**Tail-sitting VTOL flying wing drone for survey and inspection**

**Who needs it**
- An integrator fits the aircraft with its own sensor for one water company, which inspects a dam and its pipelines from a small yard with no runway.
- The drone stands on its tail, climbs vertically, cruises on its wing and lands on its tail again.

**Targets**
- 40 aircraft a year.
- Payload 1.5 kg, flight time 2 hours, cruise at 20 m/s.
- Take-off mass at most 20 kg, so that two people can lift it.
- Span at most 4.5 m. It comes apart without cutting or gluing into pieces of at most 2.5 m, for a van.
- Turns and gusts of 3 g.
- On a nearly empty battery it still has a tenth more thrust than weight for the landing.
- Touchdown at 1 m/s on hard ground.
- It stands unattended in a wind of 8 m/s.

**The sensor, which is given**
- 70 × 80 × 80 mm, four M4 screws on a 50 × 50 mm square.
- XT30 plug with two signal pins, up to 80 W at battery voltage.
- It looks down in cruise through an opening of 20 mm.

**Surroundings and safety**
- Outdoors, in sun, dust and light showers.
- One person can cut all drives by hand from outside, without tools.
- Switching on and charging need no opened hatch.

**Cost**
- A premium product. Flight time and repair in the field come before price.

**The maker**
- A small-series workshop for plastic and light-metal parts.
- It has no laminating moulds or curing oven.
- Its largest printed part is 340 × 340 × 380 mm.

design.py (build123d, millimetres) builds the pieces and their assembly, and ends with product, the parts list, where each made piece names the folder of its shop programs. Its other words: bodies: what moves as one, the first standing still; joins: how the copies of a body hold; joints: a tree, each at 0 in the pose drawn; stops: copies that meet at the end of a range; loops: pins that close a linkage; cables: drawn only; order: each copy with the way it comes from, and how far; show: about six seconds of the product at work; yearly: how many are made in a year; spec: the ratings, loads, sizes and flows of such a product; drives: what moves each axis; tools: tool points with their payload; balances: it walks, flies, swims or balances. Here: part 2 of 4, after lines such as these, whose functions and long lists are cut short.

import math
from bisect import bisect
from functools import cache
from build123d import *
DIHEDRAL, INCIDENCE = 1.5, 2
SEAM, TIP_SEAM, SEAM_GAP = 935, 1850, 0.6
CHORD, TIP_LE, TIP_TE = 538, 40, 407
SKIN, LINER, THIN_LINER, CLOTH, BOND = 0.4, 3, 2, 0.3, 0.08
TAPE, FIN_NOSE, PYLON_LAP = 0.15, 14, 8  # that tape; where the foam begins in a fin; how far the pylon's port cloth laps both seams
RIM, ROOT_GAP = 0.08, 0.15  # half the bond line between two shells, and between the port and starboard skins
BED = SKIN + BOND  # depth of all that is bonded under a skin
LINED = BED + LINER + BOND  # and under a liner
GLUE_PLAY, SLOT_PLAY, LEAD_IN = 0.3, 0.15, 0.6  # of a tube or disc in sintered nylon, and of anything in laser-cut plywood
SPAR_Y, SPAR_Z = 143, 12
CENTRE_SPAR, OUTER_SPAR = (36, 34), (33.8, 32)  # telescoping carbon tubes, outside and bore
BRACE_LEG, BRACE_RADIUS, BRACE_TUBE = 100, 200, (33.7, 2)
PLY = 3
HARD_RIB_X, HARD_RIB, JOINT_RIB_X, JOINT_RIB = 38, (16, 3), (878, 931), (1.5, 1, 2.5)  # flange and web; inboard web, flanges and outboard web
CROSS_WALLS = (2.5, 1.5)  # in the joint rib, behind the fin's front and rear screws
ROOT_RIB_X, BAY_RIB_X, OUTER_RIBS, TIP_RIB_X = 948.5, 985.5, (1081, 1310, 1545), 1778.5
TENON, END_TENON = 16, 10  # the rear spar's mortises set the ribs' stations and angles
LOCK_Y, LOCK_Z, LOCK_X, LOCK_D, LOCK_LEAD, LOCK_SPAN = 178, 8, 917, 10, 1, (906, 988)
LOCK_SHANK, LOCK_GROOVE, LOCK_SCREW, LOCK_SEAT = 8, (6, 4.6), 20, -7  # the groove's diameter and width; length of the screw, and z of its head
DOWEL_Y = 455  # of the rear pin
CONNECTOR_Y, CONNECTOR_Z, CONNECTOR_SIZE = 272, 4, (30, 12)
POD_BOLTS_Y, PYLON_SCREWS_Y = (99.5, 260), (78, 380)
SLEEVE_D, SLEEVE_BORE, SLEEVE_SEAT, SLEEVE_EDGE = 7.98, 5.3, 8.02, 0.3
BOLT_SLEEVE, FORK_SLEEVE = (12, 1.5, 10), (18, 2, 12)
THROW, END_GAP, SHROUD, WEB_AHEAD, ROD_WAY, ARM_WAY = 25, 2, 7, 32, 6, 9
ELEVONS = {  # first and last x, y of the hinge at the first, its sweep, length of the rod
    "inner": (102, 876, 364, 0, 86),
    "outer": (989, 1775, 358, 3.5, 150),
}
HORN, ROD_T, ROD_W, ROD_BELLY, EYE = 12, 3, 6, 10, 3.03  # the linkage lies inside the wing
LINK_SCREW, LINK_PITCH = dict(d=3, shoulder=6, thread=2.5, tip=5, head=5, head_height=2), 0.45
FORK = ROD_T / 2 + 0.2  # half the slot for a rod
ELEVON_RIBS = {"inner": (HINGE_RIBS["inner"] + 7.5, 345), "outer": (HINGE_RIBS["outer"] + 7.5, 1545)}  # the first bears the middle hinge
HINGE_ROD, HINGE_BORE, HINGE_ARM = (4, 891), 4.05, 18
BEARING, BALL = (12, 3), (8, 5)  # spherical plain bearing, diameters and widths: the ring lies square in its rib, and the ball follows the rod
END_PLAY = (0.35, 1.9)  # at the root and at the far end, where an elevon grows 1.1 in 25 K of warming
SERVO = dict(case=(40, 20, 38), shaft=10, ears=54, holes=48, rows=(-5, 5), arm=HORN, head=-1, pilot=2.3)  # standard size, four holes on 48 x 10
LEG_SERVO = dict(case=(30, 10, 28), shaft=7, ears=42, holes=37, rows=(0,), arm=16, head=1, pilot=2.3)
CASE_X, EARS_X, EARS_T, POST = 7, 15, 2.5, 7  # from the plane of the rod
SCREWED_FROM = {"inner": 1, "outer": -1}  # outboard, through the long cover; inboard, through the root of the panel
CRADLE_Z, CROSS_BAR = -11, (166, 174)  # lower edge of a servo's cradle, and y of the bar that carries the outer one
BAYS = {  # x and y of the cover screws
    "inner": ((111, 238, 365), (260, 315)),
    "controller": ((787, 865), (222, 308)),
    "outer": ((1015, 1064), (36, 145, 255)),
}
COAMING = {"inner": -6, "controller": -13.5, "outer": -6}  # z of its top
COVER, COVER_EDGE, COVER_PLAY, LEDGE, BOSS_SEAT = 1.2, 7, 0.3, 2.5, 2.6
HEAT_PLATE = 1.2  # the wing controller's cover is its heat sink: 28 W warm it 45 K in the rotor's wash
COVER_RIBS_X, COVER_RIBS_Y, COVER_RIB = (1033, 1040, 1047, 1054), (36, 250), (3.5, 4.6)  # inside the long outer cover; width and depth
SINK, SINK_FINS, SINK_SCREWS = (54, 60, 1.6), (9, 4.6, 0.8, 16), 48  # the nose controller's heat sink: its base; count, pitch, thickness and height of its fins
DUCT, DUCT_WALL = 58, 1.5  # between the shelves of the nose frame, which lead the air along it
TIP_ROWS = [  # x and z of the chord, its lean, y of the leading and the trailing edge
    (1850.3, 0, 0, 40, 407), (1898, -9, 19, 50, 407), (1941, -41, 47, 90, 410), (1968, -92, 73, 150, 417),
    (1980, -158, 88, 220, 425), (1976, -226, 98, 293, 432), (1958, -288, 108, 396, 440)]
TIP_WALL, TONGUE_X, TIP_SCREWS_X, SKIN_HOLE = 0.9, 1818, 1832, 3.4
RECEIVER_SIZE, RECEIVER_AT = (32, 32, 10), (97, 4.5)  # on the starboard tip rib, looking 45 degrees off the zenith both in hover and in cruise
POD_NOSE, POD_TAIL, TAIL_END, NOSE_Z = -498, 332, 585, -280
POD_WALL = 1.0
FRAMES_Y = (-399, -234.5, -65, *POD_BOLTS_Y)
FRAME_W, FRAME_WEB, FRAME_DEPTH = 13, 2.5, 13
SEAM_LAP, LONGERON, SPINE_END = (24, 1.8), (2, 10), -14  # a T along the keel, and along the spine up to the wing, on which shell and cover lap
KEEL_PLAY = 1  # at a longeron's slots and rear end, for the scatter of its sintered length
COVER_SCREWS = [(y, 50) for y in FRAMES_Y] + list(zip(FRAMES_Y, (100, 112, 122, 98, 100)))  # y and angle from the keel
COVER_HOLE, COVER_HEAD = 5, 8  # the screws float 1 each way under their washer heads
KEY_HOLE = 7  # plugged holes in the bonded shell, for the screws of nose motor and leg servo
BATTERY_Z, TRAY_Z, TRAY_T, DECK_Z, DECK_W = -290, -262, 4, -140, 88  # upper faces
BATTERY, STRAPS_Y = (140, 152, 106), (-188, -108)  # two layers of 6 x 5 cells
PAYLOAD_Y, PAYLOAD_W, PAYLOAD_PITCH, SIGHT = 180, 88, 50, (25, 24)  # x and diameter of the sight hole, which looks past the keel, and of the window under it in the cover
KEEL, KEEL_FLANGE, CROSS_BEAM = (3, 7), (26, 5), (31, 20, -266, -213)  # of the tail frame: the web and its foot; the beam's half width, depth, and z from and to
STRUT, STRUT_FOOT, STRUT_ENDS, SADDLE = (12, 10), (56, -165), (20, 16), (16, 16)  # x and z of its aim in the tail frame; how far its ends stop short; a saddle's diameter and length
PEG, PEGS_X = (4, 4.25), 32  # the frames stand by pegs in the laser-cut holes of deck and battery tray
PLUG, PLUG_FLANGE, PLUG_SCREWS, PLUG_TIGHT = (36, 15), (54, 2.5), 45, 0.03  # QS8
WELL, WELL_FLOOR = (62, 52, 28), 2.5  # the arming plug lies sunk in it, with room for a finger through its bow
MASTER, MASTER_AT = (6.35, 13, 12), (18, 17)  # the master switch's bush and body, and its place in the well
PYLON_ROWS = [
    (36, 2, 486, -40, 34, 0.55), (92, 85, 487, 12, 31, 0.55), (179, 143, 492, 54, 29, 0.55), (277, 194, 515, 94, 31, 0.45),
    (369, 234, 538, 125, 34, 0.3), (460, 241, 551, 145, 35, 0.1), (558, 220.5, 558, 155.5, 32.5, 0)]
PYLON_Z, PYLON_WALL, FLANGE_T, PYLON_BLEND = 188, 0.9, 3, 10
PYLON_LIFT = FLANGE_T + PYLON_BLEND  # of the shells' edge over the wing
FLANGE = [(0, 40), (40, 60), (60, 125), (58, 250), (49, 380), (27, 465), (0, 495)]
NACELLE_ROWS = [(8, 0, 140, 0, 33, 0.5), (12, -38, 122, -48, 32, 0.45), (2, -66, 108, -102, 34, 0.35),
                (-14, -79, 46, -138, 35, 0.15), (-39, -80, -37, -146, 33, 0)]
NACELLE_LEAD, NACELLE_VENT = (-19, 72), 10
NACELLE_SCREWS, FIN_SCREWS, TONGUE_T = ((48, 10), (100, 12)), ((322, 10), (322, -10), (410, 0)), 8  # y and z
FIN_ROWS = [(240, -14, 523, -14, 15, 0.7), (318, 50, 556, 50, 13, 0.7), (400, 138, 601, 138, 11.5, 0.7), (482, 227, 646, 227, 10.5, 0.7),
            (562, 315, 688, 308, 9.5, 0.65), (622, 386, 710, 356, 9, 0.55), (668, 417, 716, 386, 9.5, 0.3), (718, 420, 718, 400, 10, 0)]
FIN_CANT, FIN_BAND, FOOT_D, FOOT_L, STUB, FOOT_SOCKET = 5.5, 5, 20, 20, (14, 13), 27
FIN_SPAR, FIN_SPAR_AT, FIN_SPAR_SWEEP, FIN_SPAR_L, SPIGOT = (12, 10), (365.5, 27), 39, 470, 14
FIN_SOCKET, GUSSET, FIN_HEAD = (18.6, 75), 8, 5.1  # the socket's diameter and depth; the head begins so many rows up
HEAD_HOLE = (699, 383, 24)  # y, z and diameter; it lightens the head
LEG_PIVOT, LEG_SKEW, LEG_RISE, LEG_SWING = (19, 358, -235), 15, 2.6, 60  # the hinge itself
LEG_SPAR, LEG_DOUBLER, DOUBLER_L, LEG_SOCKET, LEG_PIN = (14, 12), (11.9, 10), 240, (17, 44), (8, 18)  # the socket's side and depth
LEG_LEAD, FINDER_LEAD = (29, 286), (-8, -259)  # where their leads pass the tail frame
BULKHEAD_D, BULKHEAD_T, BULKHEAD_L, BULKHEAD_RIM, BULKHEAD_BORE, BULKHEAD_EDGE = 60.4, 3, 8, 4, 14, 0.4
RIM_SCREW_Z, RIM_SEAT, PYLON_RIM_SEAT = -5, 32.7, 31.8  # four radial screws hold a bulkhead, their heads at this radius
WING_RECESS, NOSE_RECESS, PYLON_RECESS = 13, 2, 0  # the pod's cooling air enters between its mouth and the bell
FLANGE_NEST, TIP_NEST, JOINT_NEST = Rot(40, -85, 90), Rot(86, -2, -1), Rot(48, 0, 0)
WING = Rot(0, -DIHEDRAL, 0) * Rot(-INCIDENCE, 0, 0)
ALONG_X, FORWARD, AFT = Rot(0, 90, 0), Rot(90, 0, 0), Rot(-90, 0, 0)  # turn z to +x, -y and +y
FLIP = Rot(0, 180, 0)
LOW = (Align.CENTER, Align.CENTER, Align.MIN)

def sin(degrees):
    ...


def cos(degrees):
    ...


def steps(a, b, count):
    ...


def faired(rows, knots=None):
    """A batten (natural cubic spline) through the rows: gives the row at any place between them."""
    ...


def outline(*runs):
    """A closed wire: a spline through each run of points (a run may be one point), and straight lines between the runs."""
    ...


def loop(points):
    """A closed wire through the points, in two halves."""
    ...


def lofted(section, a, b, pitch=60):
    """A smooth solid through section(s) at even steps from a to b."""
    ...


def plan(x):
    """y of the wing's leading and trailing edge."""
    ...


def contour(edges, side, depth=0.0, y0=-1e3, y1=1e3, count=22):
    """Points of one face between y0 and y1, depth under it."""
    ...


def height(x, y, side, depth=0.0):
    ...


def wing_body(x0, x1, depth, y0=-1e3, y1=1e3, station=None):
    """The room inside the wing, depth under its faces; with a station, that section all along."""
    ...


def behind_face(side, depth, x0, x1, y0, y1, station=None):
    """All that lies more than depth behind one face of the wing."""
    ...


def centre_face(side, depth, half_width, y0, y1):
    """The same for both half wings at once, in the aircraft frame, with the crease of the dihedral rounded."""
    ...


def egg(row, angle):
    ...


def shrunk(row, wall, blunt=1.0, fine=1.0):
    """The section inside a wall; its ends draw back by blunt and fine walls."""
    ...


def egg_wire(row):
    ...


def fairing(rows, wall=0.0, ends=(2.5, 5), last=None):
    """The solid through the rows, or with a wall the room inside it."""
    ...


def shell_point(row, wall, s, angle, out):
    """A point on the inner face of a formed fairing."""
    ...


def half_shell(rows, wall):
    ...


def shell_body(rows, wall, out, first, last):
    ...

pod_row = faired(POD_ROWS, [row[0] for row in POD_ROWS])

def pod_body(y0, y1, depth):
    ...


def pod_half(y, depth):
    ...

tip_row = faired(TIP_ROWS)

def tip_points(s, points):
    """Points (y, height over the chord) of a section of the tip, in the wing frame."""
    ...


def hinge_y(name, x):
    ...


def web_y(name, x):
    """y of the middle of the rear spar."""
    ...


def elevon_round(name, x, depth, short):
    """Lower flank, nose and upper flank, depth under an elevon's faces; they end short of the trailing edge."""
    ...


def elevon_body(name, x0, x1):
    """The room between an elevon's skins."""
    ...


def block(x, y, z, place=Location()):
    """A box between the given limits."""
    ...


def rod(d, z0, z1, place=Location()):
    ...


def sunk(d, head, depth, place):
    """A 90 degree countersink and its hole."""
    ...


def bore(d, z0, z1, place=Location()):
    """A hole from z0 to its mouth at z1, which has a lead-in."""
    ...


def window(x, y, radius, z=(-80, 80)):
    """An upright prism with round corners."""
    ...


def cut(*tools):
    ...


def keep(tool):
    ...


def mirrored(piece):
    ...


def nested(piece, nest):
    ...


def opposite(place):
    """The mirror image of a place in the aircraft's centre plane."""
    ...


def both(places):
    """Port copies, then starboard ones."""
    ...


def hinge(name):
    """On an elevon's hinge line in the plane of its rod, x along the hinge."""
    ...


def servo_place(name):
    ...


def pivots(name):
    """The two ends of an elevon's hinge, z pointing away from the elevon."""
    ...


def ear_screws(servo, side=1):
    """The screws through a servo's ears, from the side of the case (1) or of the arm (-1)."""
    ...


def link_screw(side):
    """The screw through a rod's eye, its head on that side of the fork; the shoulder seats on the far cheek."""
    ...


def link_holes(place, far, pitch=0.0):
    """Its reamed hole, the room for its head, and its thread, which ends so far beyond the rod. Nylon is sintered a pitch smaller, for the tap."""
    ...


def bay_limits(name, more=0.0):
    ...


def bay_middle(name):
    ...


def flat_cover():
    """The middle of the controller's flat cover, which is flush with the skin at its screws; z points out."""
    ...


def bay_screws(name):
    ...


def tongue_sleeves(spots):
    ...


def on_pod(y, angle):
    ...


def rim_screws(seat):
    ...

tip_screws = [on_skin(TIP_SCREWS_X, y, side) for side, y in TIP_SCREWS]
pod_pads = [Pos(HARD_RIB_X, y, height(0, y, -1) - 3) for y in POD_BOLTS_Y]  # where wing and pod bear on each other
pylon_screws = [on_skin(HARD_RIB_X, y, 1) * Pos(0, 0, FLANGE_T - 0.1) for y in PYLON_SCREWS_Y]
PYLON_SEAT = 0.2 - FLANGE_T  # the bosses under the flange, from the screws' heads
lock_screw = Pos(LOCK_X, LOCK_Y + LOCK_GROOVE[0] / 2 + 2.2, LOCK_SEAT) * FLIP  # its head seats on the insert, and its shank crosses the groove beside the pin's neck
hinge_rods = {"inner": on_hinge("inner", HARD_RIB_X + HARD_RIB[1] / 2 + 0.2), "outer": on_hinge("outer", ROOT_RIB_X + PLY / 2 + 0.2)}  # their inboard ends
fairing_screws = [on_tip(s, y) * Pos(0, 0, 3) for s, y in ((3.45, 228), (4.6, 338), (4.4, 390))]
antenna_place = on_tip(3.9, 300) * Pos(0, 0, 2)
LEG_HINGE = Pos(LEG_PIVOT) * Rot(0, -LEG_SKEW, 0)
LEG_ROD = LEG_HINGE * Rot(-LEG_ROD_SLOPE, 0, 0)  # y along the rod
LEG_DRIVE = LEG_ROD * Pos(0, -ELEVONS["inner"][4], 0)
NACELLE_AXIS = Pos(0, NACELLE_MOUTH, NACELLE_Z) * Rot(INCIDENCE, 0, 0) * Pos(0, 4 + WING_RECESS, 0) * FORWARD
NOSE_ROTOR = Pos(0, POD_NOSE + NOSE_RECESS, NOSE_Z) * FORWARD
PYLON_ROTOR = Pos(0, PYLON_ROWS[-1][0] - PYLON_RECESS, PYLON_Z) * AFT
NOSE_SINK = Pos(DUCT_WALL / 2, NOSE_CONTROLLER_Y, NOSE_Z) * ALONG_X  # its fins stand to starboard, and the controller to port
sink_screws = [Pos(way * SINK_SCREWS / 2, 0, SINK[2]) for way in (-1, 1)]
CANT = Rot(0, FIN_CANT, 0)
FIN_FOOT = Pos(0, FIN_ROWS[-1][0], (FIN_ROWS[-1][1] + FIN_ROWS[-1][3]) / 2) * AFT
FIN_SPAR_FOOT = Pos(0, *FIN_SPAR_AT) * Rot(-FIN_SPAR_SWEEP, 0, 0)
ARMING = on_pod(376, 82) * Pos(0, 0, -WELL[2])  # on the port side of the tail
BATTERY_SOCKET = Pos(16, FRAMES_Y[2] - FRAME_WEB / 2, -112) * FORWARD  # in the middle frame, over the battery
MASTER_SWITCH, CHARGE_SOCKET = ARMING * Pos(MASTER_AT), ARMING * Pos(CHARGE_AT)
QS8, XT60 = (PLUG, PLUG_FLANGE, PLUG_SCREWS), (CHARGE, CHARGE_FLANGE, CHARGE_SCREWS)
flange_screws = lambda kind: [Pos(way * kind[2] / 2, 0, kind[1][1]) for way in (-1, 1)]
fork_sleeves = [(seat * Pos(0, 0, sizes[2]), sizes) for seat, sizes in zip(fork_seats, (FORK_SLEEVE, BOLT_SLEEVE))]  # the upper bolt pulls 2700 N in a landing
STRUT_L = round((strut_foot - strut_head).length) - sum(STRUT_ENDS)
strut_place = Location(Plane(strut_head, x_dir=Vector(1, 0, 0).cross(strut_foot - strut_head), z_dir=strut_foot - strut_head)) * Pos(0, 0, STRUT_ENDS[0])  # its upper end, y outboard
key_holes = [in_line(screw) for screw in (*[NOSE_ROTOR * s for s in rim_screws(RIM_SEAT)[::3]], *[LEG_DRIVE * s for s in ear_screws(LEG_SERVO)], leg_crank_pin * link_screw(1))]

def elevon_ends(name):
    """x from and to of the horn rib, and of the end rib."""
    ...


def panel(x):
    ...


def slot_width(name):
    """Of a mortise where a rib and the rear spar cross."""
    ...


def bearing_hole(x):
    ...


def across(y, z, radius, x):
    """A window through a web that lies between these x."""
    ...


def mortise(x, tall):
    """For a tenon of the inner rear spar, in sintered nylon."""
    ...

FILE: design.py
def make_hard_rib():
    """Carries the pod's bolts and the pylon's screws into the spar; the hinge rod ends against its web."""
    here = Pos(-HARD_RIB_X, 0, 0)
    spar = Pos(0, SPAR_Y, SPAR_Z) * ALONG_X
    y0, y1 = PYLON_SCREWS_Y[0] - 14, PYLON_SCREWS_Y[1] + 12
    flange, web = HARD_RIB[0] / 2, HARD_RIB[1] / 2
    with BuildPart() as hard:
        add(wing_body(-flange, flange, BED, y0, y1))
        cut(*[wing_body(a, b, BED + 2, y0 - 5, y1 + 5) for a, b in ((-flange - 1, -web), (web, flange + 1))])
        cut(across((180, 236), (-4, 18), 10, (-20, 20)), across((274, 322), (-11, 13), 10, (-20, 20)), mortise((-9, 9), END_TENON))
        add(rod(CENTRE_SPAR[0] + 6, -flange, flange, spar))
        for pad in pod_pads:
            add([rod(14, 0, 6, here * pad), rod(HARD_RIB[0] - 0.4, 4.5, height(0, pad.position.Y, 1, 2.2) - pad.position.Z, here * pad)])
            cut(rod(SLEEVE_D + GLUE_PLAY, -1, 90, here * pad), rod(BOLT_SLEEVE[0] + 0.5, BOLT_SLEEVE[2], 90, here * pad))
        for screw in pylon_screws:
            add(rod(11, -FLANGE_T - 15, PYLON_SEAT, here * screw))
            cut(rod(5, -FLANGE_T - 12, 1, here * screw))
        cut(*[bore(CENTRE_SPAR[0] + GLUE_PLAY, 0, end, spar) for end in (-flange, flange)])
    return hard.part


joint_sleeves = tongue_sleeves(NACELLE_SCREWS + FIN_SCREWS)
joint_inserts = [sleeve * Pos(0, 0, -BOLT_SLEEVE[2]) for sleeve in joint_sleeves]  # sunk, so that the sleeves are dowels too


@cache
def joint_rib():
    """A box that ends the centre panel and carries nacelle, fin and outer panel.

    A fin may bring 38 N m, and 25 sideways when its foot grips; a landing of 4 g brings 78, which needs a stronger rib. A cross wall stands behind each of its screws, and hands these to skins and rear spar.
    """
    (x0, x1), (inboard, flange, outboard) = JOINT_RIB_X, JOINT_RIB
    spar, lock, rear = (Pos(0, y, z) * ALONG_X for y, z in ((SPAR_Y, SPAR_Z), (LOCK_Y, LOCK_Z), (DOWEL_Y, 0)))
    axis, web = Pos(0, hinge_y("inner", x0), 0) * ALONG_X, web_y("inner", x0)
    socket = lambda more, x: across(*[(v - size / 2 - more, v + size / 2 + more) for v, size in zip((CONNECTOR_Y, CONNECTOR_Z), CONNECTOR_SIZE)], 2 + more, x)
    solid = [rod(CENTRE_SPAR[0] + 4.3, x0, x1, spar), rod(LOCK_D + 5, LOCK_SPAN[0] - 3, x1, lock), rod(LOCK_D + 5, LOCK_SPAN[0] - 3, x1, rear), rod(8, x0, x1, axis), rod(18, x1 - 10, x1, axis),
             rod(BEARING[0] + 4, x0, x0 + 7, axis), rod(11, -LOCK_SCREW - 3, 16, lock_screw), socket(2, (x1 - 10, x1)), block((x0, x0 + 5), (FIN_SCREWS[0][0], web + 4), (-30, 30)),
             *[block((x0, x1), (y - wall / 2, y + wall / 2), (-30, 30)) for (y, _), wall in zip(FIN_SCREWS[1:], CROSS_WALLS)], *[rod(12.5, -11.5, 1, place) for place in joint_inserts]]
    with BuildPart() as box:
        add(wing_body(x0, x1, BED, y1=DOWEL_Y + 20))
        cut(wing_body(x0 + inboard, x1 - outboard, BED + flange, y1=DOWEL_Y + 30).cut(*solid))
        cut(across((26, 112), (-6, 22), 9, (x0 - 1, x0 + 3)), across((194, 246), (-10, 24), 12, (x0 - 1, x0 + 3)), across((256, 282), (-4, 12), 7, (x0 - 1, x0 + 3)),
            across((380, 396), (-6, 6), 5, (x0 - 1, x0 + 3)), across((60, 88), (-5, 29), 10, (x1 - 4, x1 + 1)), across((198, 246), (-11, 27), 12, (x1 - 4, x1 + 1)))
        cut(*[bore(CENTRE_SPAR[0] + GLUE_PLAY, x0 + 9, end, spar) for end in (x0, x1)], mortise((x0 - 1, x0 + PLY + 0.2), TENON), socket(GLUE_PLAY / 2, (x1 - 11, x1 + 1)))
        cut(bore(LOCK_D + 0.6, LOCK_SPAN[0] - 4, x1, lock), *[bore(LOCK_D + 0.2, LOCK_SPAN[0] - 4, x1, rear * Pos(0, y, 0)) for y in (-0.5, 0, 0.5)])  # the rear pin alone sets the panel's angle
        cut(rod(HINGE_ROD[0] + 0.8, x0, x1, axis), bore(BEARING[0] + 0.2, x0 + BEARING[1], x0, axis), rod(BALL[0] + 0.6, x0, x0 + BALL[1], axis), bore(14, x1 - 8, x1, axis))  # pliers reach the rod's end
        cut(rod(5, -8.5, 1, lock_screw), rod(4.4, -LOCK_SCREW - 1, 0, lock_screw), rod(8, 0, 20, lock_screw))
        cut(*[hole for place in joint_inserts for hole in (rod(6, -10, 1, place), rod(SLEEVE_SEAT, 0, 5, place))])
        cut(rod(14, -40, 0, Pos(SEAM + NACELLE_LEAD[0], NACELLE_LEAD[1], 0)))
    return box.part


def make_port_joint_rib():
    return nested(joint_rib(), JOINT_NEST)


def make_starboard_joint_rib():
    return mirrored(make_port_joint_rib())


def make_dihedral_brace():
    run = BRACE_LEG * cos(DIHEDRAL)
    with BuildPart() as brace:
        with BuildLine(Plane.XZ) as path:
            FilletPolyline((-run, BRACE_LEG * sin(DIHEDRAL)), (0, 0), (run, BRACE_LEG * sin(DIHEDRAL)), radius=BRACE_RADIUS)
        with BuildSketch(Plane(path.line @ 0, z_dir=path.line % 0)):
            Circle(BRACE_TUBE[0] / 2)
            Circle(BRACE_TUBE[0] / 2 - BRACE_TUBE[1], mode=Mode.SUBTRACT)
        sweep()
    return brace.part


LOCK_SHOULDER = ROOT_RIB_X - PLY / 2 - LOCK_SPAN[0]


def make_lock_pin():
    """Two are bonded in each outer panel, their shoulders on the root rib. A screw from below crosses the front one's groove as a cotter."""
    with BuildPart() as pin:
        Cylinder(LOCK_D / 2, LOCK_SHOULDER, align=LOW)
        Cylinder(LOCK_SHANK / 2, LOCK_SPAN[1] - LOCK_SPAN[0], align=LOW)
        chamfer([pin.edges().filter_by(GeomType.CIRCLE).sort_by(Axis.Z)[k] for k in (0, -1)], LOCK_LEAD)
        with BuildSketch(Plane.XZ):
            with Locations((LOCK_GROOVE[0] / 2, LOCK_X - LOCK_SPAN[0])):
                Rectangle(LOCK_D, LOCK_GROOVE[1], align=(Align.MIN, Align.CENTER))
        revolve(axis=Axis.Z, mode=Mode.SUBTRACT)
    return pin.part


def sleeve(flange, thickness, length):
    """Takes a bolt's preload through the nylon; its origin lies under the flange."""
    with BuildPart() as bush:
        add([rod(flange, 0, thickness), rod(SLEEVE_D, -length, 0)])
        chamfer(bush.edges().sort_by(Axis.Z)[0], SLEEVE_EDGE)
        Hole(SLEEVE_BORE / 2)
    return bush.part


def make_bolt_sleeve():
    return sleeve(*BOLT_SLEEVE)


def make_fork_sleeve():
    return sleeve(*FORK_SLEEVE)


# ================================================================ elevon drive
def horn_screws(name):
    return [hinge(name) * Pos(0, 0, z) * link_screw(SERVO["head"]) for z in (HORN, -HORN)]


def elevon_rib(name, horn):
    """Closes one end of an elevon and turns on the hinge rod; the inboard one is also the horn. Both fit either side turned over."""
    pivot = pivots(name)[not horn]
    x0, x1 = elevon_ends(name)[not horn]
    wall = (x0 - 1, x0 + 1.6) if horn else (x1 - 1.6, x1 + 1)
    y = pivot.position.Y
    hub = END_GAP - (BALL[1] - PLY) / 2 - END_PLAY[not horn]  # its thrust face stands so far out
    with BuildPart() as end:
        add([block(wall, (y - 40, 600), (-30, 30)), block((x0 - 1, x1 + 1), (y - 8, y + 6.5), (-30, 30))])
        keep(elevon_body(name, x0, x1))
        if horn:
            add(rod(8, -2, hub, pivot))
            cut(block((-FORK, FORK), (-30, 4), (-30, 30), hinge(name)), *[hole for screw in horn_screws(name) for hole in link_holes(screw, 12, LINK_PITCH)])
        else:
            cut(rod(8, hub, 2, pivot))
        cut(*[bore(HINGE_BORE, (x0 - x1) / 2, mouth, pivot) for mouth in (hub, x0 - x1 - 0.3)])
    return end.part


def make_inner_horn_rib():
    return elevon_rib("inner", True)


def make_inner_end_rib():
    return elevon_rib("inner", False)


def make_outer_horn_rib():
    return elevon_rib("outer", True)


def make_outer_end_rib():
    return elevon_rib("outer", False)


def skin_rib(x):
    """Holds an elevon's section at the station x; the hinge rod runs through it."""
    name = panel(x)
    y0, y1 = hinge_y(name, x), plan(x)[1]
    depth = BED + THIN_LINER + BOND + (slot_width(name) - PLY - SLOT_PLAY) / 2
    with BuildPart() as plate:
        with BuildSketch(Plane.YZ):
            add(Face(outline(*[[point[1:] for point in run] for run in elevon_round(name, x, depth, 34)])))
            for y, d in [bearing_hole(x)[::2]] + [(y, 2 * int(height(x, y, 1)) - 16) for y in (round(y0 + share * (y1 - y0)) for share in (0.16, 0.35))]:
                with Locations((y, 0)):
                    Circle(d / 2, mode=Mode.SUBTRACT)
        extrude(amount=PLY / 2, both=True)
    return plate.part


def make_inner_elevon_rib():
    return skin_rib(ELEVON_RIBS["inner"][0])


def make_outer_elevon_rib_a():
    return skin_rib(ELEVON_RIBS["outer"][0])


def make_outer_elevon_rib_b():
    return skin_rib(ELEVON_RIBS["outer"][1])


def pushrod(length, belly=None):
    with BuildPart() as link:
        with BuildSketch(Plane.YZ):
            with Locations((-length / 2, 0)):
                SlotCenterToCenter(length, ROD_W)
                if belly:
                    Polygon(*[(way * u, way * v / 2) for way in (1, -1) for u, v in ((55, ROD_W), (30, belly), (-30, belly), (-55, ROD_W))], align=None)
            with Locations((0, 0), (-length, 0)):
                Circle(EYE / 2, mode=Mode.SUBTRACT)
        extrude(amount=ROD_T / 2, both=True)
    return link.part


def make_short_rod():
    return pushrod(ELEVONS["inner"][4])


def make_long_rod():
    return pushrod(ELEVONS["outer"][4], ROD_BELLY)


def servo_cradle(servo, place, y, z, open_to, side=1):
    """A plate for a servo's ears, notched for its case from above (1) or below (-1): the block, and what is cut from it."""
    length, width, _ = servo["case"]
    x = (EARS_X - POST, EARS_X) if side > 0 else (EARS_X + EARS_T, EARS_X + EARS_T + POST)
    room = block((x[0] - 1, x[1] + 1), (-servo["shaft"] - 0.3, length - servo["shaft"] + 0.3), sorted((-open_to * (width / 2 + 0.3), open_to * 40)), place)
    return block(x, y, z, place), [room, *[rod(servo["pilot"], -12, 0, place * screw) for screw in ear_screws(servo, side)]]


def wing_cradle(name):
    """Stands between the two skins and is bonded to both, which take the rod's force; the servo comes out downward."""
    place, (x, y) = servo_place(name), bay_limits(name, 3.8)
    span = (CROSS_BAR[0] + 1 - place.position.Y if name == "outer" else -40, 80)
    top = lambda depth: behind_face(1, depth, x[0] - 3, x[1] + 3, y[0] - 3, y[1] + 3)
    plate, rooms = servo_cradle(SERVO, place, span, (-40, 50), -1, SCREWED_FROM[name])
    with BuildPart() as cradle:
        add(block((EARS_X - POST - 2, EARS_X + EARS_T + POST + 2), span, (0, 50), place))
        cut(top(LINED + 1.4))
        add(plate)
        keep(top(LINED))
        keep(window((x[0] + 0.5, x[1] - 0.5), (y[0] + 0.5, y[1] - 0.5), 6))
        cut(*rooms, window(*bay_limits(name, -4), 6, (-50, CRADLE_Z)))
    return cradle.part


def cover_ribs(play=0.0):
    width, depth = COVER_RIB
    y = (COVER_RIBS_Y[0] - play, COVER_RIBS_Y[1] + play)
    limits = (COVER_RIBS_X[0] - width, COVER_RIBS_X[-1] + width, y[0] - 2, y[1] + 2)
    layer = behind_face(-1, COVER / 2, *limits).cut(behind_face(-1, depth + play, *limits))
    return [block((x - width / 2 - play, x + width / 2 + play), y, (-40, 5)) & layer for x in COVER_RIBS_X]


@cache
def bay_frame(name):
    """Bonded round an opening in the lower skin: a ledge for the cover, a coaming that stiffens the opening, and the servo's cradle."""
    x, y = bay_limits(name, 3.8)
    face = lambda depth: behind_face(-1, depth, x[0] - 3, x[1] + 3, y[0] - 3, y[1] + 3)
    flat = name == "controller"
    recess = window(*bay_limits(name, COVER_PLAY), 6).cut(block((-99, 99), (-99, 99), (-50, -HEAT_PLATE), flat_cover()) if flat else face(COVER + 0.1))
    with BuildPart() as frame:
        add(window(x, y, 6, (-40, 5)))
        cut(face(LEDGE + 0.6 * flat), window(*bay_limits(name, -4), 6))
        add(window(x, y, 6, (-40, COAMING[name])).cut(window(*bay_limits(name, 0.6), 3)))
        if name == "outer":
            add(block((x[0] + 1, x[1] - 1), CROSS_BAR, (-40, CRADLE_Z + 3)))
            cut(*cover_ribs(COVER_PLAY))
        if name in ELEVONS:
            add(wing_cradle(name))
        add([rod(12.4, -3.6, -1, screw) for screw in bay_screws(name)] + [rod(7, -10.4, -3, screw) for screw in bay_screws(name)])
        keep(face(BED))
        cut(recess)
        if not flat:
            cut(*[rod(10.2, -BOSS_SEAT, 1, screw) for screw in bay_screws(name)])
        cut(*[rod(2.4, -11, 0, screw) for screw in bay_screws(name)])
    return frame.part


@cache
def bay_cover(name):
    x, y = bay_limits(name, 3)
    with BuildPart() as cover:
        add(window(*bay_limits(name), 5.7, (-40, 5)))
        keep(behind_face(-1, 0, *x, *y))
        cut(behind_face(-1, COVER, x[0] - 1, x[1] + 1, y[0] + 1, y[1] - 1))
        add([rod(9, -BOSS_SEAT, -0.6, screw) for screw in bay_screws(name)])
        if name == "outer":
            add(cover_ribs())
        cut(*[sunk(3.2, 6, 4, screw * Pos(0, 0, -0.15)) for screw in bay_screws(name)])
    return cover.part


def make_port_inner_servo_bay():
    return bay_frame("inner")


def make_starboard_inner_servo_bay():
    return mirrored(bay_frame("inner"))


def make_port_outer_servo_bay():
    return bay_frame("outer")


def make_starboard_outer_servo_bay():
    return mirrored(bay_frame("outer"))


def centred(piece, name):
    """A piece of the parallel centre panel about its own middle, so that it serves both sides."""
    return nested(piece, Pos(-bay_middle(name), 0, 0))


def make_controller_bay():
    return centred(bay_frame("controller"), "controller")


def make_controller_cover():
    """The controller is bonded flat on it with heat-conducting adhesive, and comes out with it."""
    pitches = [b - a for a, b in BAYS["controller"]]
    with BuildPart() as plate:
        with BuildSketch():
            RectangleRounded(*[pitch + 2 * COVER_EDGE - 0.2 for pitch in pitches], 5.7)
            with GridLocations(*pitches, 2, 2):
                Circle(1.7, mode=Mode.SUBTRACT)
        extrude(amount=HEAT_PLATE)
    return plate.part


def make_inner_servo_cover():
    return centred(bay_cover("inner"), "inner")


def make_port_servo_cover():
    return bay_cover("outer")


def make_starboard_servo_cover():
    return mirrored(bay_cover("outer"))


# ================================================================ tips, fins, nacelles, pylon
def tip_body(wall=0.0):
    def section(s):
        le, te = tip_row(s)[3:]
        upper, lower = (contour((le + 0.25 * s * wall, te), side, wall, y1=te - 18 * wall) for side in (1, -1))
        return outline(tip_points(s, upper), tip_points(s, lower[::-1]))
    return lofted(section, 0.03 * bool(wall), len(TIP_ROWS) - 1 - 0.3 * bool(wall), 0.25)


@cache
def tip():
    spar = Pos(0, SPAR_Y, SPAR_Z) * ALONG_X
    with BuildPart() as tongue:
        add(wing_body(TONGUE_X, TIP_SEAM + 1.5, BED, y1=TIP_TE - 50, station=TIP_SEAM))
        cut(wing_body(TONGUE_X - 1, TIP_SEAM - 0.3, BED + 1.3, TIP_LE + 3, TIP_TE - 56, TIP_SEAM))
        add([rod(OUTER_SPAR[0] + 3, TONGUE_X + 2, TIP_SEAM, spar), *[rod(8, -8, -1.5, screw) for screw in tip_screws]])
        add(rod(8, HINGE_ROD[1] + 0.3, HINGE_ROD[1] + 12, hinge_rods["outer"]))  # keeps the hinge rod in
    with BuildPart() as shell:
        add(tip_body())
        cut(tip_body(TIP_WALL).cut(*[rod(8.4, -9.2, 2, screw * Pos(0, 0, -3)) for screw in fairing_screws]))
        add([tongue.part, block((-15, 15), (-9, 9), (-2.6, 0), antenna_place)])
        cut(bore(OUTER_SPAR[0] + GLUE_PLAY, TIP_SEAM - 0.3, TONGUE_X + 2, spar))
        cut(*[rod(d, TIP_SEAM - 5, TIP_SEAM + 8, Pos(0, y, z) * ALONG_X) for y, z, d in ((92, 8, 24), (200, 6, 30), (250, 2, 26), (284, 0, 16))])
        cut(*[rod(4, -6.8, 0, screw) for screw in tip_screws], *[rod(2.3, -10.5, 0, screw) for screw in fairing_screws])
        cut(rod(6, -5, 2, antenna_place * Pos(-22, 0, 0)))
    return shell.part


@cache
def tip_fairing():
    """The blister over a tip's antenna."""
    def wing_side(s):
        le, te = tip_row(s)[3:]
        face = contour((le, te), -1, -0.15, le + 4)
        face = [(y - (60 if k == 0 else 0), h) for k, (y, h) in enumerate(face)]
        return outline(tip_points(s, face[1:]), tip_points(s, [(te + 30, face[-1][1])]), tip_points(s, [(te + 30, 90)]),
                       tip_points(s, [(face[0][0], 90)]), tip_points(s, [(face[0][0], face[1][1])]))
    row = faired([(232, -128, 3, 5), (250, -134, 30, 21), (285, -146, 54, 35), (320, -156, 61, 38), (345, -163, 55, 33), (372, -172, 30, 22), (398, -180, 8, 8)])

    def section(s, wall):
        y, z, w, h = row(s)
        return loop([(1968 - (w - wall) * sin(a), y, z + (h - wall) * cos(a)) for a in range(-90, 270, 20)])
    with BuildPart() as blister:
        add(lofted(lambda s: section(s, 0), 0, 6, 0.3))
        add([rod(15, -5, 0, screw) for screw in fairing_screws])
        cut(lofted(lambda s: section(s, 1.4), 0.35, 5.7, 0.3))
        cut(lofted(wing_side, 2.7, 5.3, 0.2))
        cut(*[rod(3.2, -6, 0, screw) for screw in fairing_screws], *[rod(6.5, 0, 40, screw) for screw in fairing_screws])
    return blister.part


def make_port_tip():
    return nested(tip(), TIP_NEST)


def make_starboard_tip():
    return mirrored(make_port_tip())


def make_port_tip_fairing():
    return tip_fairing()


def make_starboard_tip_fairing():
    return mirrored(tip_fairing())


def make_receiver_shelf():
    """A slanted shelf with a foot, which is bonded on the tip rib"""
    half, rib_face = RECEIVER_SIZE[0] / 2, -RECEIVER_SIZE[0] / 2 - 2
    with BuildPart() as shelf:
        add([block((rib_face, half), (-half + 2, half), (-1.5, 0)), block((rib_face, rib_face + 1.8), (-8, half), (-8, 6))])
        with BuildSketch(Plane.XZ.offset(-10)):
            Polygon((rib_face, -1), (rib_face, -8), (half, -1), align=None)
        extrude(amount=0.75, both=True)
        cut(rod(9, -3, 1))  # for the receiver's lead
    return mirrored(shelf.part)


def tongue(spots, z):
    """The plate that a fin or nacelle sends into the panel joint, and the reamed holes of its sleeves"""
    plate = block((-TONGUE_T / 2, TONGUE_T / 2), (spots[0][0] - 14, spots[-1][0] + 14), z)
    return plate, [rod(SLEEVE_SEAT, -10, 10, Pos(0, *spot) * ALONG_X) for spot in spots]


def motor_seat(place, seat=RIM_SEAT):
    """The bore for a motor bulkhead, with a shoulder to stop on and the holes of its radial screws"""
    screws = [place * screw for screw in rim_screws(seat)]
    return [rod(BULKHEAD_D + GLUE_PLAY, -BULKHEAD_L, 40, place), rod(BULKHEAD_D - 5, -BULKHEAD_L - 6, 0, place),
            *[rod(SKIN_HOLE, -4, 1, screw) for screw in screws], *[rod(KEY_HOLE, 0, 12, screw) for screw in screws]]


def seat_lead_in(place, mouth):
    return bore(BULKHEAD_D + GLUE_PLAY, mouth - 2, mouth, place)


def under_fin(depth):
    return behind_face(1, depth, -40, 40, 200, CHORD, SEAM)


@cache
def fin_half():
    with BuildPart() as shell:
        add(half_shell(FIN_ROWS, SKIN))
        cut(under_fin(-FIN_BAND))
    return shell.part


def make_fin_shell_a():
    return fin_half()


def make_fin_shell_b():
    return mirrored(fin_half())


def fin_lining(thickness):
    """A layer inside both shells, from the root's spigot to the head."""
    return shell_body(FIN_ROWS, SKIN, -BOND, 0, FIN_HEAD - 0.002).cut(fairing(FIN_ROWS, BED + thickness, (1.6, 10), FIN_HEAD + 0.1), under_fin(-FIN_BAND - SPIGOT - ROOT_GAP))


def fin_nose(depth):
    """All that lies less than so far behind a fin's leading edge."""
    row = faired(FIN_ROWS)
    edge = [(-20, *shrunk(row(s), depth)[:2]) for s in steps(0, FIN_HEAD + 0.2, 20)]
    return Solid.extrude(Face(outline(edge, [(-20, 200, edge[-1][2] + 20)], [(-20, 200, edge[0][2])])), (40, 0, 0))


@cache
def fin_liner():
    """The flat sheet in a shell A; it is sanded to a feather at the trailing edge, where the two are bonded together"""
    with BuildPart() as sheet:
        add(fin_lining(THIN_LINER))
        cut(fin_nose(FIN_NOSE), block((-20, RIM), (200, 800), (-20, 500)))
    return sheet.part


def make_fin_liner_a():
    return fin_liner()


def make_fin_liner_b():
    return mirrored(fin_liner())


def make_fin_tape():
    """Laps the seam at the leading edge"""
    with BuildPart() as tape:
        add(fin_lining(CLOTH))
        keep(fin_nose(FIN_NOSE - 0.3))
    return tape.part

@cache
def fin_root():
    """Seats the fin on the wing: a band flush with the shells, their spigot, and the tongue, which runs on upward as a gusset round the spar's socket.

    A foot brings 51 N at rest. The root is sized for 100, which are 38 N m here, and 25 sideways when it grips: 30 MPa in the gusset.
    A landing of 4 g brings 204 N, which needs a stronger root
    """
    plate, holes = tongue(FIN_SCREWS, (-17, 45))
    front, rear = FIN_SCREWS[0][0] - 10, FIN_SCREWS[-1][0] + 14
    mouth = [(FIN_SPAR_FOOT * Pos(0, way * FIN_SOCKET[0] / 2 * 0.8, FIN_SOCKET[1] - 1)).position for way in (-1, 1)]
    with BuildPart() as upright:
        add(shell_body(FIN_ROWS, SKIN, -BOND, 0, 2))
        keep(under_fin(-FIN_BAND - SPIGOT))
        cut(fairing(FIN_ROWS, 2, (2, 14), 2.5).cut(under_fin(-FIN_BAND + 1), block((-20, 20), (-12, 12), (-30, 60), FIN_SPAR_FOOT)))
        add([shell_body(FIN_ROWS, SKIN, SKIN, 0.02, 1.5) & under_fin(ROOT_GAP - FIN_BAND), rod(FIN_SOCKET[0], -14, FIN_SOCKET[1], FIN_SPAR_FOOT)])
        with BuildSketch(Plane.YZ):
            Polygon((front, 10), (rear, 10), (rear, 30), *[(p.Y, p.Z) for p in mouth[::-1]], (front, 30), align=None)
        extrude(amount=GUSSET / 2, both=True)
        cut(bore(FIN_SPAR[0] + GLUE_PLAY, 0, FIN_SOCKET[1], FIN_SPAR_FOOT))
    with BuildPart() as root:
        add(CANT * upright.part)
        cut(under_fin(-0.15))
        add(plate & under_fin(-1.2) & behind_face(-1, BED + 0.3, -40, 40, 200, CHORD, SEAM))
        cut(*holes)
    return root.part


def make_port_fin_root():
    return fin_root()


def make_starboard_fin_root():
    return mirrored(fin_root())


def make_fin_head():
    """Joins the spar to the stub of the foot, inside the shells"""
    with BuildPart() as head:
        add(shell_body(FIN_ROWS, SKIN, -BOND, FIN_HEAD, len(FIN_ROWS) - 1))
        cut(rod(HEAD_HOLE[2], -20, 20, Pos(0, *HEAD_HOLE[:2]) * ALONG_X))
        cut(rod(FIN_SPAR[0] + GLUE_PLAY, 0, FIN_SPAR_L, FIN_SPAR_FOOT), bore(STUB[0] + GLUE_PLAY, -FOOT_SOCKET, 0, FIN_FOOT))
    return head.part


def make_nacelle():
    wing = lambda depth: behind_face(-1, depth, -50, 50, 1, 170, SEAM)
    mouth = block((-50, 50), (-60, 60), (-BULKHEAD_L - 3, 60), NACELLE_AXIS)
    plate, holes = tongue(NACELLE_SCREWS, (-17, 22))
    with BuildPart() as shell:
        add(fairing(NACELLE_ROWS))
        cut(fairing(NACELLE_ROWS, 1.1, (1.3, 2), 3.85).cut(wing(-3), mouth), wing(-0.15))
        add(plate)
        cut(*holes, *motor_seat(NACELLE_AXIS), seat_lead_in(NACELLE_AXIS, WING_RECESS + 0.8), *[rod(12, -25, 0, Pos(way * NACELLE_LEAD[0], NACELLE_LEAD[1], 0)) for way in (1, -1)])
        cut(rod(NACELLE_VENT, -180, -20, NACELLE_AXIS))  # lets the cooling air out
    return shell.part


def centre_line(side, depth):
    """One face of the wing at the centre plane, in the aircraft frame."""
    return [(Rot(-INCIDENCE, 0, 0) * Pos(0, y, z)).position for y, z in contour(plan(0), side, depth)]


def wing_profile(side, depth, beyond, rise=lambda point: 0):
    """The wing from one face to z = beyond, as seen from the side."""
    face = [(-120, p.Y, p.Z + rise(p)) for p in centre_line(side, depth)]
    return Solid.extrude(Face(outline(face, [(-120, CHORD, beyond)], [(-120, depth, beyond)])), (240, 0, 0))


pylon_rim_screws = [PYLON_ROTOR * screw for screw in rim_screws(PYLON_RIM_SEAT)]


@cache
def pylon_half():
    with BuildPart() as shell:
        add(half_shell(PYLON_ROWS, PYLON_WALL))
        cut(wing_profile(1, -PYLON_LIFT, -120), *[rod(KEY_HOLE, -2, 5, screw) for screw in pylon_rim_screws])
    return shell.part


def make_port_pylon_shell():
    return pylon_half()


def make_starboard_pylon_shell():
    return mirrored(pylon_half())


@cache
def pylon_lining():
    """Carbon cloth, laid wet in each shell. It closes the pylon, and lifts its sideways mode from 45 Hz to about 90, over the rotor's 77"""
    with BuildPart() as lining:
        add(shell_body(PYLON_ROWS, PYLON_WALL, -BOND, 0, len(PYLON_ROWS) - 1))
        cut(fairing(PYLON_ROWS, PYLON_WALL + BOND + CLOTH, (1.5, 2.5)), wing_profile(1, -PYLON_LIFT - SPIGOT - ROOT_GAP, -120),
            block((-50, 50), (-50, 50), (-BULKHEAD_L - 3 - ROOT_GAP, 9), PYLON_ROTOR))
    return lining.part


def pylon_cloth(x):
    with BuildPart() as cloth:
        add(pylon_lining())
        keep(block(x, (0, 600), (-50, 300)))
    return cloth.part


def make_port_pylon_lining():
    return pylon_cloth((-PYLON_LAP, 50))


def make_starboard_pylon_lining():
    return pylon_cloth((-50, -PYLON_LAP - BOND))


def pylon_blend():
    """The pylon's foot: rings round it, which flare as they near the wing."""
    row = faired(PYLON_ROWS)

    def ring(turn):
        level = centre_line(1, PYLON_BLEND * sin(turn) - PYLON_LIFT)
        z_at = faired([(p.Z,) for p in level], [p.Y for p in level])
        half = []
        for angle in range(0, 181, 15):
            low, high = 0, 3
            while high - low > 1e-4:
                spot = shell_point(row, PYLON_WALL, (low + high) / 2, angle, PYLON_WALL)
                low, high = (low, (low + high) / 2) if spot.Z > z_at(spot.Y)[0] else ((low + high) / 2, high)
            half.append(spot)
        points = half + [Vector(-p.X, p.Y, p.Z) for p in half[-2:0:-1]]
        outward = [Vector(b.Y - a.Y, a.X - b.X, 0).normalized() for a, b in zip(points[-1:] + points, points[1:] + points[:1])]
        flared = [p + n * PYLON_BLEND * (1 - cos(max(turn, 0))) for p, n in zip(points, outward)]
        return [(p.X, p.Y, z_at(p.Y)[0]) for p in flared]
    rings = [ring(turn) for turn in range(-15, 91, 15)]
    wires = [loop(points) for points in rings]
    top, bottom = (loop([(x, y, z) for x, y, _ in rings[k]]) for k, z in ((0, 100), (-1, -40)))
    sides = [Shell.make_loft(run) for run in ([top, wires[0]], wires, [wires[-1], bottom])]
    return Solid(Shell([Face(top), *[face for side in sides for face in side.faces()], Face(bottom)]))


def make_pylon_flange():
    """Lies on the wing, blends into the pylon and holds its shells on a spigot; a web ties the rear screws together."""
    wing = lambda depth: centre_face(1, depth, 77, 10, 520)
    rim = [(x, y, -60) for x, y in FLANGE + [(-x, y) for x, y in FLANGE[-2:0:-1]]]
    screws = both([WING * screw for screw in pylon_screws])
    web = block((-50, 50), (screws[1].position.Y - 1.5, screws[1].position.Y + 1.5), (-50, 100))
    with BuildPart() as flange:
        add(Solid.extrude(Face(Wire([Edge.make_spline([Vector(p) for p in rim], periodic=True)])), (0, 0, 140)))
        keep(wing(-FLANGE_T))
        add(pylon_blend() & wing_profile(1, ROOT_GAP - PYLON_LIFT, -120))
        add(shell_body(PYLON_ROWS, PYLON_WALL, -BOND, 0, 3) & wing_profile(1, -PYLON_LIFT - SPIGOT, -120))
        cut(fairing(PYLON_ROWS, 2.2, (2, 7), 3.2).cut(web), wing(-0.15))
        cut(*[sunk(4.4, 9, 6, screw) for screw in screws])
    return nested(flange.part, FLANGE_NEST)


def make_pylon_collar():
    """The seat of the motor bulkhead, inside the shells. The motor comes out aft with its bulkhead"""
    with BuildPart() as collar:
        add(shell_body(PYLON_ROWS, PYLON_WALL, -BOND, 4.5, len(PYLON_ROWS) - 1))
        keep(block((-50, 50), (-50, 50), (-BULKHEAD_L - 3, 1), PYLON_ROTOR))
        cut(*motor_seat(PYLON_ROTOR, PYLON_RIM_SEAT))
    return collar.part


# ================================================================ pod
def under_wing():
    """The wing and a little play: the pod ends against it, where the dihedral has lifted it."""
    def rise(point):
        _, keel, _, top, _, _ = row = pod_row(point.Y)
        share = min((point.Z - keel) / (top - keel), 1)
        return max(egg(row, math.degrees(math.acos(1 - 2 * share))).X - 4, 0) * math.tan(math.radians(DIHEDRAL))
    return wing_profile(-1, -0.3, 120, rise)


@cache
def pod_shell():
    with BuildPart() as shell:
        add(lofted(lambda y: outline(pod_half(y, 0), pod_half(y, POD_WALL)[::-1]), POD_NOSE, POD_TAIL - 0.3, 16))
        cut(under_wing())
    return shell.part


def make_pod_shell():
    with BuildPart() as shell:
        add(pod_shell())
        cut(*[rod(KEY_HOLE, -3, 3, place) for place in key_holes])
    return mirrored(shell.part)


def sight_line(d):
    """Straight down from the payload tray, through the cover."""
    return rod(d, -400, -200, Pos(SIGHT[0], PAYLOAD_Y))


def make_pod_cover():
    with BuildPart() as cover:
        add(pod_shell())
        cut(sight_line(SIGHT[1]), *[rod(COVER_HOLE, -3, 3, on_pod(*spot)) for spot in COVER_SCREWS])
    return cover.part


def pod_frame(y, bars=(), more=(), less=(), start=None, end=None):
    """A ring of T section in the pod, with bars across it (z from, to), bosses for the cover and pads for the wing"""
    y0, y1 = y - FRAME_W / 2, y + FRAME_W / 2
    web = (y - FRAME_WEB / 2, y + FRAME_WEB / 2)
    screws = [on_pod(*spot) for spot in COVER_SCREWS if spot[0] == y]
    pads = both([WING * pad for pad, station in zip(pod_pads, POD_BOLTS_Y) if station == y])
    hole = Solid.extrude(Face(egg_wire(shrunk(pod_row(y), FRAME_DEPTH + 4))).moved(Pos(0, -10, 0)), (0, 20, 0))
    if pads:
        hole = hole.cut(block((-99, 99), (y0 - 9, y1 + 9), (pads[0].position.Z - 22, 200)))
    with BuildPart() as ring:
        add(block((-110, 110), (y0, y1), (-380, 100)))
        cut(pod_body(y0 - 1, y1 + 1, POD_WALL + 1.5))
        add(block((-110, 110), web, (-380, 100)).cut(hole))
        add([*[block((-110, 110), (y0, y1), z) for z in bars], *[rod(9, -9, 0, screw) for screw in screws], *[rod(14, -16, 0, pad) for pad in pads], *more])
        keep(pod_body((start or y0) - 0.5, (end or y1) + 0.5, POD_WALL + BOND))
        if y > 0:
            cut(block((-110, 110), ((start or y0) - 2, (end or y1) + 2), ((pads[0] * Pos(0, 0, -1)).position.Z, 200)).cut(*[rod(14, -16, 0, pad) for pad in pads]))
        cut(*[rod(4, -8, 0, screw) for screw in screws], *[rod(6, -12, 1, pad) for pad in pads], *less)
    return ring.part


BATTERY_BAR, TRAY_BAR, DECK_BAR = ((z - 3, z) for z in (BATTERY_Z - TRAY_T, TRAY_Z - TRAY_T, DECK_Z - PLY))
STOP_BAR = (BATTERY_Z + BATTERY[2] / 2 - 3, BATTERY_Z + BATTERY[2] / 2 + 3)  # the battery lies between two of these, and comes out to port
SHELF_Y = (POD_NOSE + NOSE_RECESS + BULKHEAD_L + 2, FRAMES_Y[0])


def peg(y, top, length):
    """On a frame's bar, to port; it ends flush with the plate that it holds."""
    return rod(PEG[0], top - length - 1, top - 0.8, Pos(PEGS_X, y)).fuse(Solid.make_cone(PEG[0] / 2, PEG[0] / 2 - 0.6, 0.6, Plane((PEGS_X, y, top - 0.8))))


def bar_web(y, bar):
    return block((-110, 110), (y - FRAME_WEB / 2, y + FRAME_WEB / 2), (bar[0] - 12, bar[0] + 1))


KEEL_SIDE, SPINE_SIDE = (-380, -270), (-270, 0)  # z from and to, of the lower and the upper seam


def seam_lap(y, z, play=0.0):
    """The strip under the seam of shell and cover."""
    half = SEAM_LAP[0] / 2 + play
    return block((-half, half), y, z).cut(pod_body(y[0] - 1, y[1] + 1, POD_WALL + SEAM_LAP[1] + play))


def tee(y, z):
    """That strip, and the web that stands on it."""
    room = lofted(lambda v: egg_wire(shrunk(pod_row(v), LONGERON[1])), y[0] - 1, y[1] + 1, 30)
    return seam_lap(y, z), block((-LONGERON[0] / 2, LONGERON[0] / 2), y, z).cut(room)


def lap_seats(y, *sides):
    """Where a longeron crosses the frame at y: the frame's flange gives way to the strip."""
    return [seam_lap((y - FRAME_W, y + FRAME_W), z, 0.12) for z in sides]


def longeron(y, z):
    """Its web is cut away at the webs of the frames that it crosses"""
    lap, web = tee(y, z)
    half = FRAME_WEB / 2 + KEEL_PLAY
    with BuildPart() as bar:
        add(web)
        cut(*[block((-9, 9), (v - half, v + half), z) for v in FRAMES_Y if y[0] < v < y[1]])
        add(lap)
        keep(pod_body(y[0] - 0.5, y[1] + 0.5, POD_WALL + BOND))
    return bar.part


def plug_rooms(places):
    return [rod(KEY_HOLE + 0.6, -3.5, 1, opposite(place)) for place in places]


def between(first, last):
    """From the face of one frame to under the web of another."""
    return FRAMES_Y[first] + FRAME_W / 2 + 0.1, FRAMES_Y[last] + FRAME_WEB / 2


def end_seat(y):
    """For the strip of the keel that ends under the frame at y."""
    return seam_lap((y - FRAME_W, y + FRAME_WEB / 2 + KEEL_PLAY), KEEL_SIDE, 0.12)


def make_nose_frame():
    """Two shelves and a web between them carry the motor's collar, and are the duct of the controller's heat sink.

    In hover the wash drives about 1.4 l/s through the bulkhead's 420 mm2, and the controller's 17 W warm it 35 K
    """
    collar = block((-50, 50), (POD_NOSE, SHELF_Y[0] + 1), (NOSE_Z - 50, NOSE_Z + 50))
    duct = block((-70, 70), SHELF_Y, (NOSE_Z - DUCT / 2, NOSE_Z + DUCT / 2))
    shelves = block((-70, 70), SHELF_Y, (NOSE_Z - DUCT / 2 - DUCT_WALL, NOSE_Z + DUCT / 2 + DUCT_WALL)).cut(duct)
    length, width = SINK[1] / 2 + 0.5, SINK_FINS[0] * SINK_FINS[1] / 2
    web = block((-DUCT / 2 - 1, DUCT / 2 + 1), (-length - 4, length + 4), (-DUCT_WALL, 0), NOSE_SINK).cut(block((-width, width), (-length, length), (-5, 5), NOSE_SINK))
    screws = [NOSE_SINK * screw * Pos(0, 0, -SINK[2]) for screw in sink_screws]
    return pod_frame(FRAMES_Y[0], more=[collar, shelves, web, *[rod(6.4, -9, 0, screw) for screw in screws], *[solid.cut(duct) for z in (KEEL_SIDE, SPINE_SIDE) for solid in tee(SHELF_Y, z)]],
                     less=[*motor_seat(NOSE_ROTOR), seat_lead_in(NOSE_ROTOR, NOSE_RECESS), *[rod(2.3, -10, 1, screw) for screw in screws], *plug_rooms(key_holes[:2])], start=POD_NOSE)


def make_front_keel():
    return longeron(between(0, 2), KEEL_SIDE)


def make_rear_keel():
    return longeron(between(2, 4), KEEL_SIDE)


def make_spine():
    return longeron((between(0, 2)[0], SPINE_END), SPINE_SIDE)


def make_front_frame():
    y = FRAMES_Y[1]
    return pod_frame(y, [BATTERY_BAR, STOP_BAR], [bar_web(y, BATTERY_BAR), *twice(peg(y, BATTERY_Z, TRAY_T))], lap_seats(y, KEEL_SIDE, SPINE_SIDE))


def plug_seat(place, kind=QS8):
    """For a flanged socket: the bosses behind its wall, and what is cut for its body and screws."""
    body = place * window(*[(-(size + GLUE_PLAY) / 2, (size + GLUE_PLAY) / 2) for size in kind[0]], 2, (-15, 1))
    screws = [place * screw * Pos(0, 0, -kind[1][1]) for screw in flange_screws(kind)]
    return [rod(7, -8, -1, screw) for screw in screws], [body, *[rod(2.3, -9, 1, screw) for screw in screws]]


def make_middle_frame():
    y, spot = FRAMES_Y[2], BATTERY_SOCKET.position
    bosses, rooms = plug_seat(BATTERY_SOCKET)
    wall = block((spot.X - PLUG_FLANGE[0] / 2 - 2, 110), (y - FRAME_WEB / 2, y + FRAME_WEB / 2), (spot.Z - PLUG[1] / 2 - 4, 0))
    return pod_frame(y, [BATTERY_BAR, STOP_BAR, DECK_BAR], [bar_web(y, BATTERY_BAR), wall, *bosses, *twice(peg(y, BATTERY_Z, TRAY_T), peg(y, DECK_Z, PLY))], [*rooms, *lap_seats(y, SPINE_SIDE), end_seat(y)])


def saddle(upper):
    """For one end of a strut: its body, and the bed, which is open to outboard and shut at its end."""
    place = strut_place if upper else strut_place * Pos(0, 0, STRUT_L) * FLIP
    d, width = STRUT[0] + GLUE_PLAY, SADDLE[0]
    bed = rod(d, -0.1, 60, place).fuse(block((-d / 2, d / 2), (0, 30), (-0.1, 60), place))
    return rod(width, -STRUT_ENDS[not upper] - 2, SADDLE[1], place), bed


def twice(*solids):
    return [*solids, *[solid.mirror(Plane.YZ) for solid in solids]]


def make_main_frame():
    y = FRAMES_Y[3]
    body, bed = saddle(True)
    return pod_frame(y, [TRAY_BAR, DECK_BAR], [bar_web(y, TRAY_BAR), *twice(body, peg(y, DECK_Z, PLY))], [*lap_seats(y, KEEL_SIDE), *twice(bed)], end=y + 45)


def upright(corners, y, thickness):
    return Solid.extrude(Face(Wire.make_polygon([(x, y, z) for x, z in corners])), (0, thickness, 0))


def plate(corners, z):
    """A level plate through the corners to port and their images."""
    points = [(x, y, z[0]) for x, y in corners + [(-x, y) for x, y in corners[::-1]]]
    return Solid.extrude(Face(Wire.make_polygon(points)), (0, 0, z[1] - z[0]))


def make_tail_frame():
    """The rear frame, the bulkhead that ends the pod, the seats of the legs' forks and the cradles of their servos.

    Each leg brings 21 N m at rest and 84 in a landing of 4 g. Cross beam and gussets gather both, and the flanged keel stands between two shelves:
    the lower leans on the struts, with 1100 N each, and the upper hangs on the wing's bolts
    """
    y, face = FRAMES_Y[4], POD_TAIL - 2
    front, beam_face = y - FRAME_WEB / 2, POD_TAIL - CROSS_BEAM[1]
    (foot, level), top = STRUT_FOOT, (WING * pod_pads[1]).position.Z
    posts, rooms = servo_cradle(LEG_SERVO, LEG_DRIVE, (-20, 36), (-16, 5), 1)
    beam = block((EARS_X - POST + 1, EARS_X), (-112, -30), (-16, -8), LEG_ROD)
    body, bed = saddle(False)
    tie = upright([(foot - 7, level), (80, level), (80, top), (HARD_RIB_X - 5, top)], front, FRAME_WEB + 0.5)
    vents = [Pos(x, face, z) * AFT * window((-w / 2, w / 2), (-h / 2, h / 2), 9, (-1, 9)) for x, z, w, h in ((34, -122, 34, 62), (29, -68, 24, 32), (37, -186, 26, 20))]  # the cooling air leaves here
    bolts = [hole for place, (flange, _, grip) in fork_sleeves for hole in (rod(SLEEVE_D + GLUE_PLAY, -grip - 1, 1, place), rod(flange + 0.5, 0, 26, place))]
    fork_room = block((-LEG_PIN[1] / 2 - 1, LEG_PIN[1] / 2 + 1), (POD_TAIL - LEG_PIVOT[1], 0), (-40, 20), LEG_HINGE)
    rod_way = block((-3, 3), (-45, 0), (8, 22), LEG_ROD)
    bulkhead = block((-70, 70), (face, POD_TAIL + 6), (-380, 100)).cut(pod_body(POD_TAIL, POD_TAIL + 7, POD_WALL + 1.6))
    keel = [block((-KEEL[0] / 2, KEEL[0] / 2), (y, face + 1), (-380, 100)).cut(*[rod(d, -9, 9, Pos(0, v, z) * ALONG_X) for v, z, d in ((280, -190, 26),)]),
            block((-KEEL[1] / 2, KEEL[1] / 2), (y, face + 1), CROSS_BEAM[2:]),
            *twice(*[upright([(0, -290), (6, -290), *[(KEEL_FLANGE[0] / 2, z) for z in (-230, level + 20)], (4, top), (0, top)], v, KEEL_FLANGE[1]) for v in (front, POD_TAIL - KEEL_FLANGE[1])]),
            block((-12, 12), (y, face + 1), (-380, -266)).cut(pod_body(y - 1, face + 2, POD_WALL + 2)),
            block((-CROSS_BEAM[0], CROSS_BEAM[0]), (beam_face, face + 1), CROSS_BEAM[2:])]
    gussets = [plate([(KEEL_FLANGE[0] / 2, y), (CROSS_BEAM[0], beam_face + 1)], z) for z in ((-238, -236), (-264.5, -262))]
    shelves = [plate([(foot + 8, y), (foot + 4, y + 20), (22, face + 1)], (level - 1, level + 1)), block((-70, 70), (y - FRAME_W / 2, y + 2), (level - 2.5, level + 2.5)),
               plate([(HARD_RIB_X + 7, y), (HARD_RIB_X + 7, y + 10), (14, face + 1)], (top - 4, top - 2)), block((-HARD_RIB_X, HARD_RIB_X), (y - FRAME_W / 2, y + 2), (top - 5, top))]
    lead_ways = [rod(8, level - 5, level + 5, Pos(LEG_LEAD)), rod(5, -21, 1, Pos(FINDER_LEAD[0], POD_TAIL, FINDER_LEAD[1]) * AFT)]
    servo_tie = block((-30, 30), (y - FRAME_W / 2, y + 2), (-218, -212))
    return pod_frame(y, [TRAY_BAR, DECK_BAR], [bulkhead, servo_tie, *keel, *gussets, *shelves, *twice(posts, beam, body, tie, peg(y, DECK_Z, PLY))],
                     [*twice(*rooms, *vents, *bolts, fork_room, rod_way, bed, lead_ways[0]), lead_ways[1], end_seat(y), *plug_rooms(key_holes[2:3])], start=y - 30, end=POD_TAIL + 6)


def make_tail_fairing():
    tunnel = lambda start, more: block((-44 - more, 44 + more), (start, 260), (-90, 28 + more), Pos(0, *LEG_PIVOT[1:]) * Rot(0.8, 0, 0))
    well = lambda wall, floor: ARMING * window((-WELL[0] / 2 - wall, WELL[0] / 2 + wall), (-WELL[1] / 2 - wall, WELL[1] / 2 + wall), 6 + wall, (-floor, WELL[2] + 12))
    bosses, rooms = (a + b for a, b in zip(plug_seat(ARMING), plug_seat(CHARGE_SOCKET, XT60)))
    room = lofted(lambda y: egg_wire(shrunk(pod_row(y), 1, 1.3, 1.2 + max(0, y - 400) / 30)), POD_TAIL - 1, 560, 12)
    with BuildPart() as shell:
        add(lofted(lambda y: egg_wire(pod_row(y)), POD_TAIL, TAIL_END, 12))
        cut(room.cut(tunnel(25, 1.1), well(1, WELL_FLOOR), *bosses))
        cut(tunnel(-40, 0), under_wing(), well(0, 0), *rooms, rod(MASTER[0] + GLUE_PLAY, -5, 1, MASTER_SWITCH))
    return shell.part


def peg_holes(*frames):
    return [(way * PEGS_X, FRAMES_Y[k]) for k in frames for way in (-1, 1)]


def make_battery_tray():
    y0, y1 = FRAMES_Y[1:3]
    with BuildPart() as tray:
        with BuildSketch():
            with Locations((0, (y0 + y1) / 2)):
                RectangleRounded(BATTERY[0], y1 - y0 - FRAME_WEB - 0.4, 3)
                RectangleRounded(2 * PEGS_X + 16, y1 - y0 + FRAME_W, 3)
                with GridLocations(60, 0, 2, 1):
                    SlotOverall(128, 42, rotation=90, mode=Mode.SUBTRACT)
            with Locations(peg_holes(1, 2)):
                Circle(PEG[1] / 2, mode=Mode.SUBTRACT)
        extrude(amount=TRAY_T)
    return tray.part
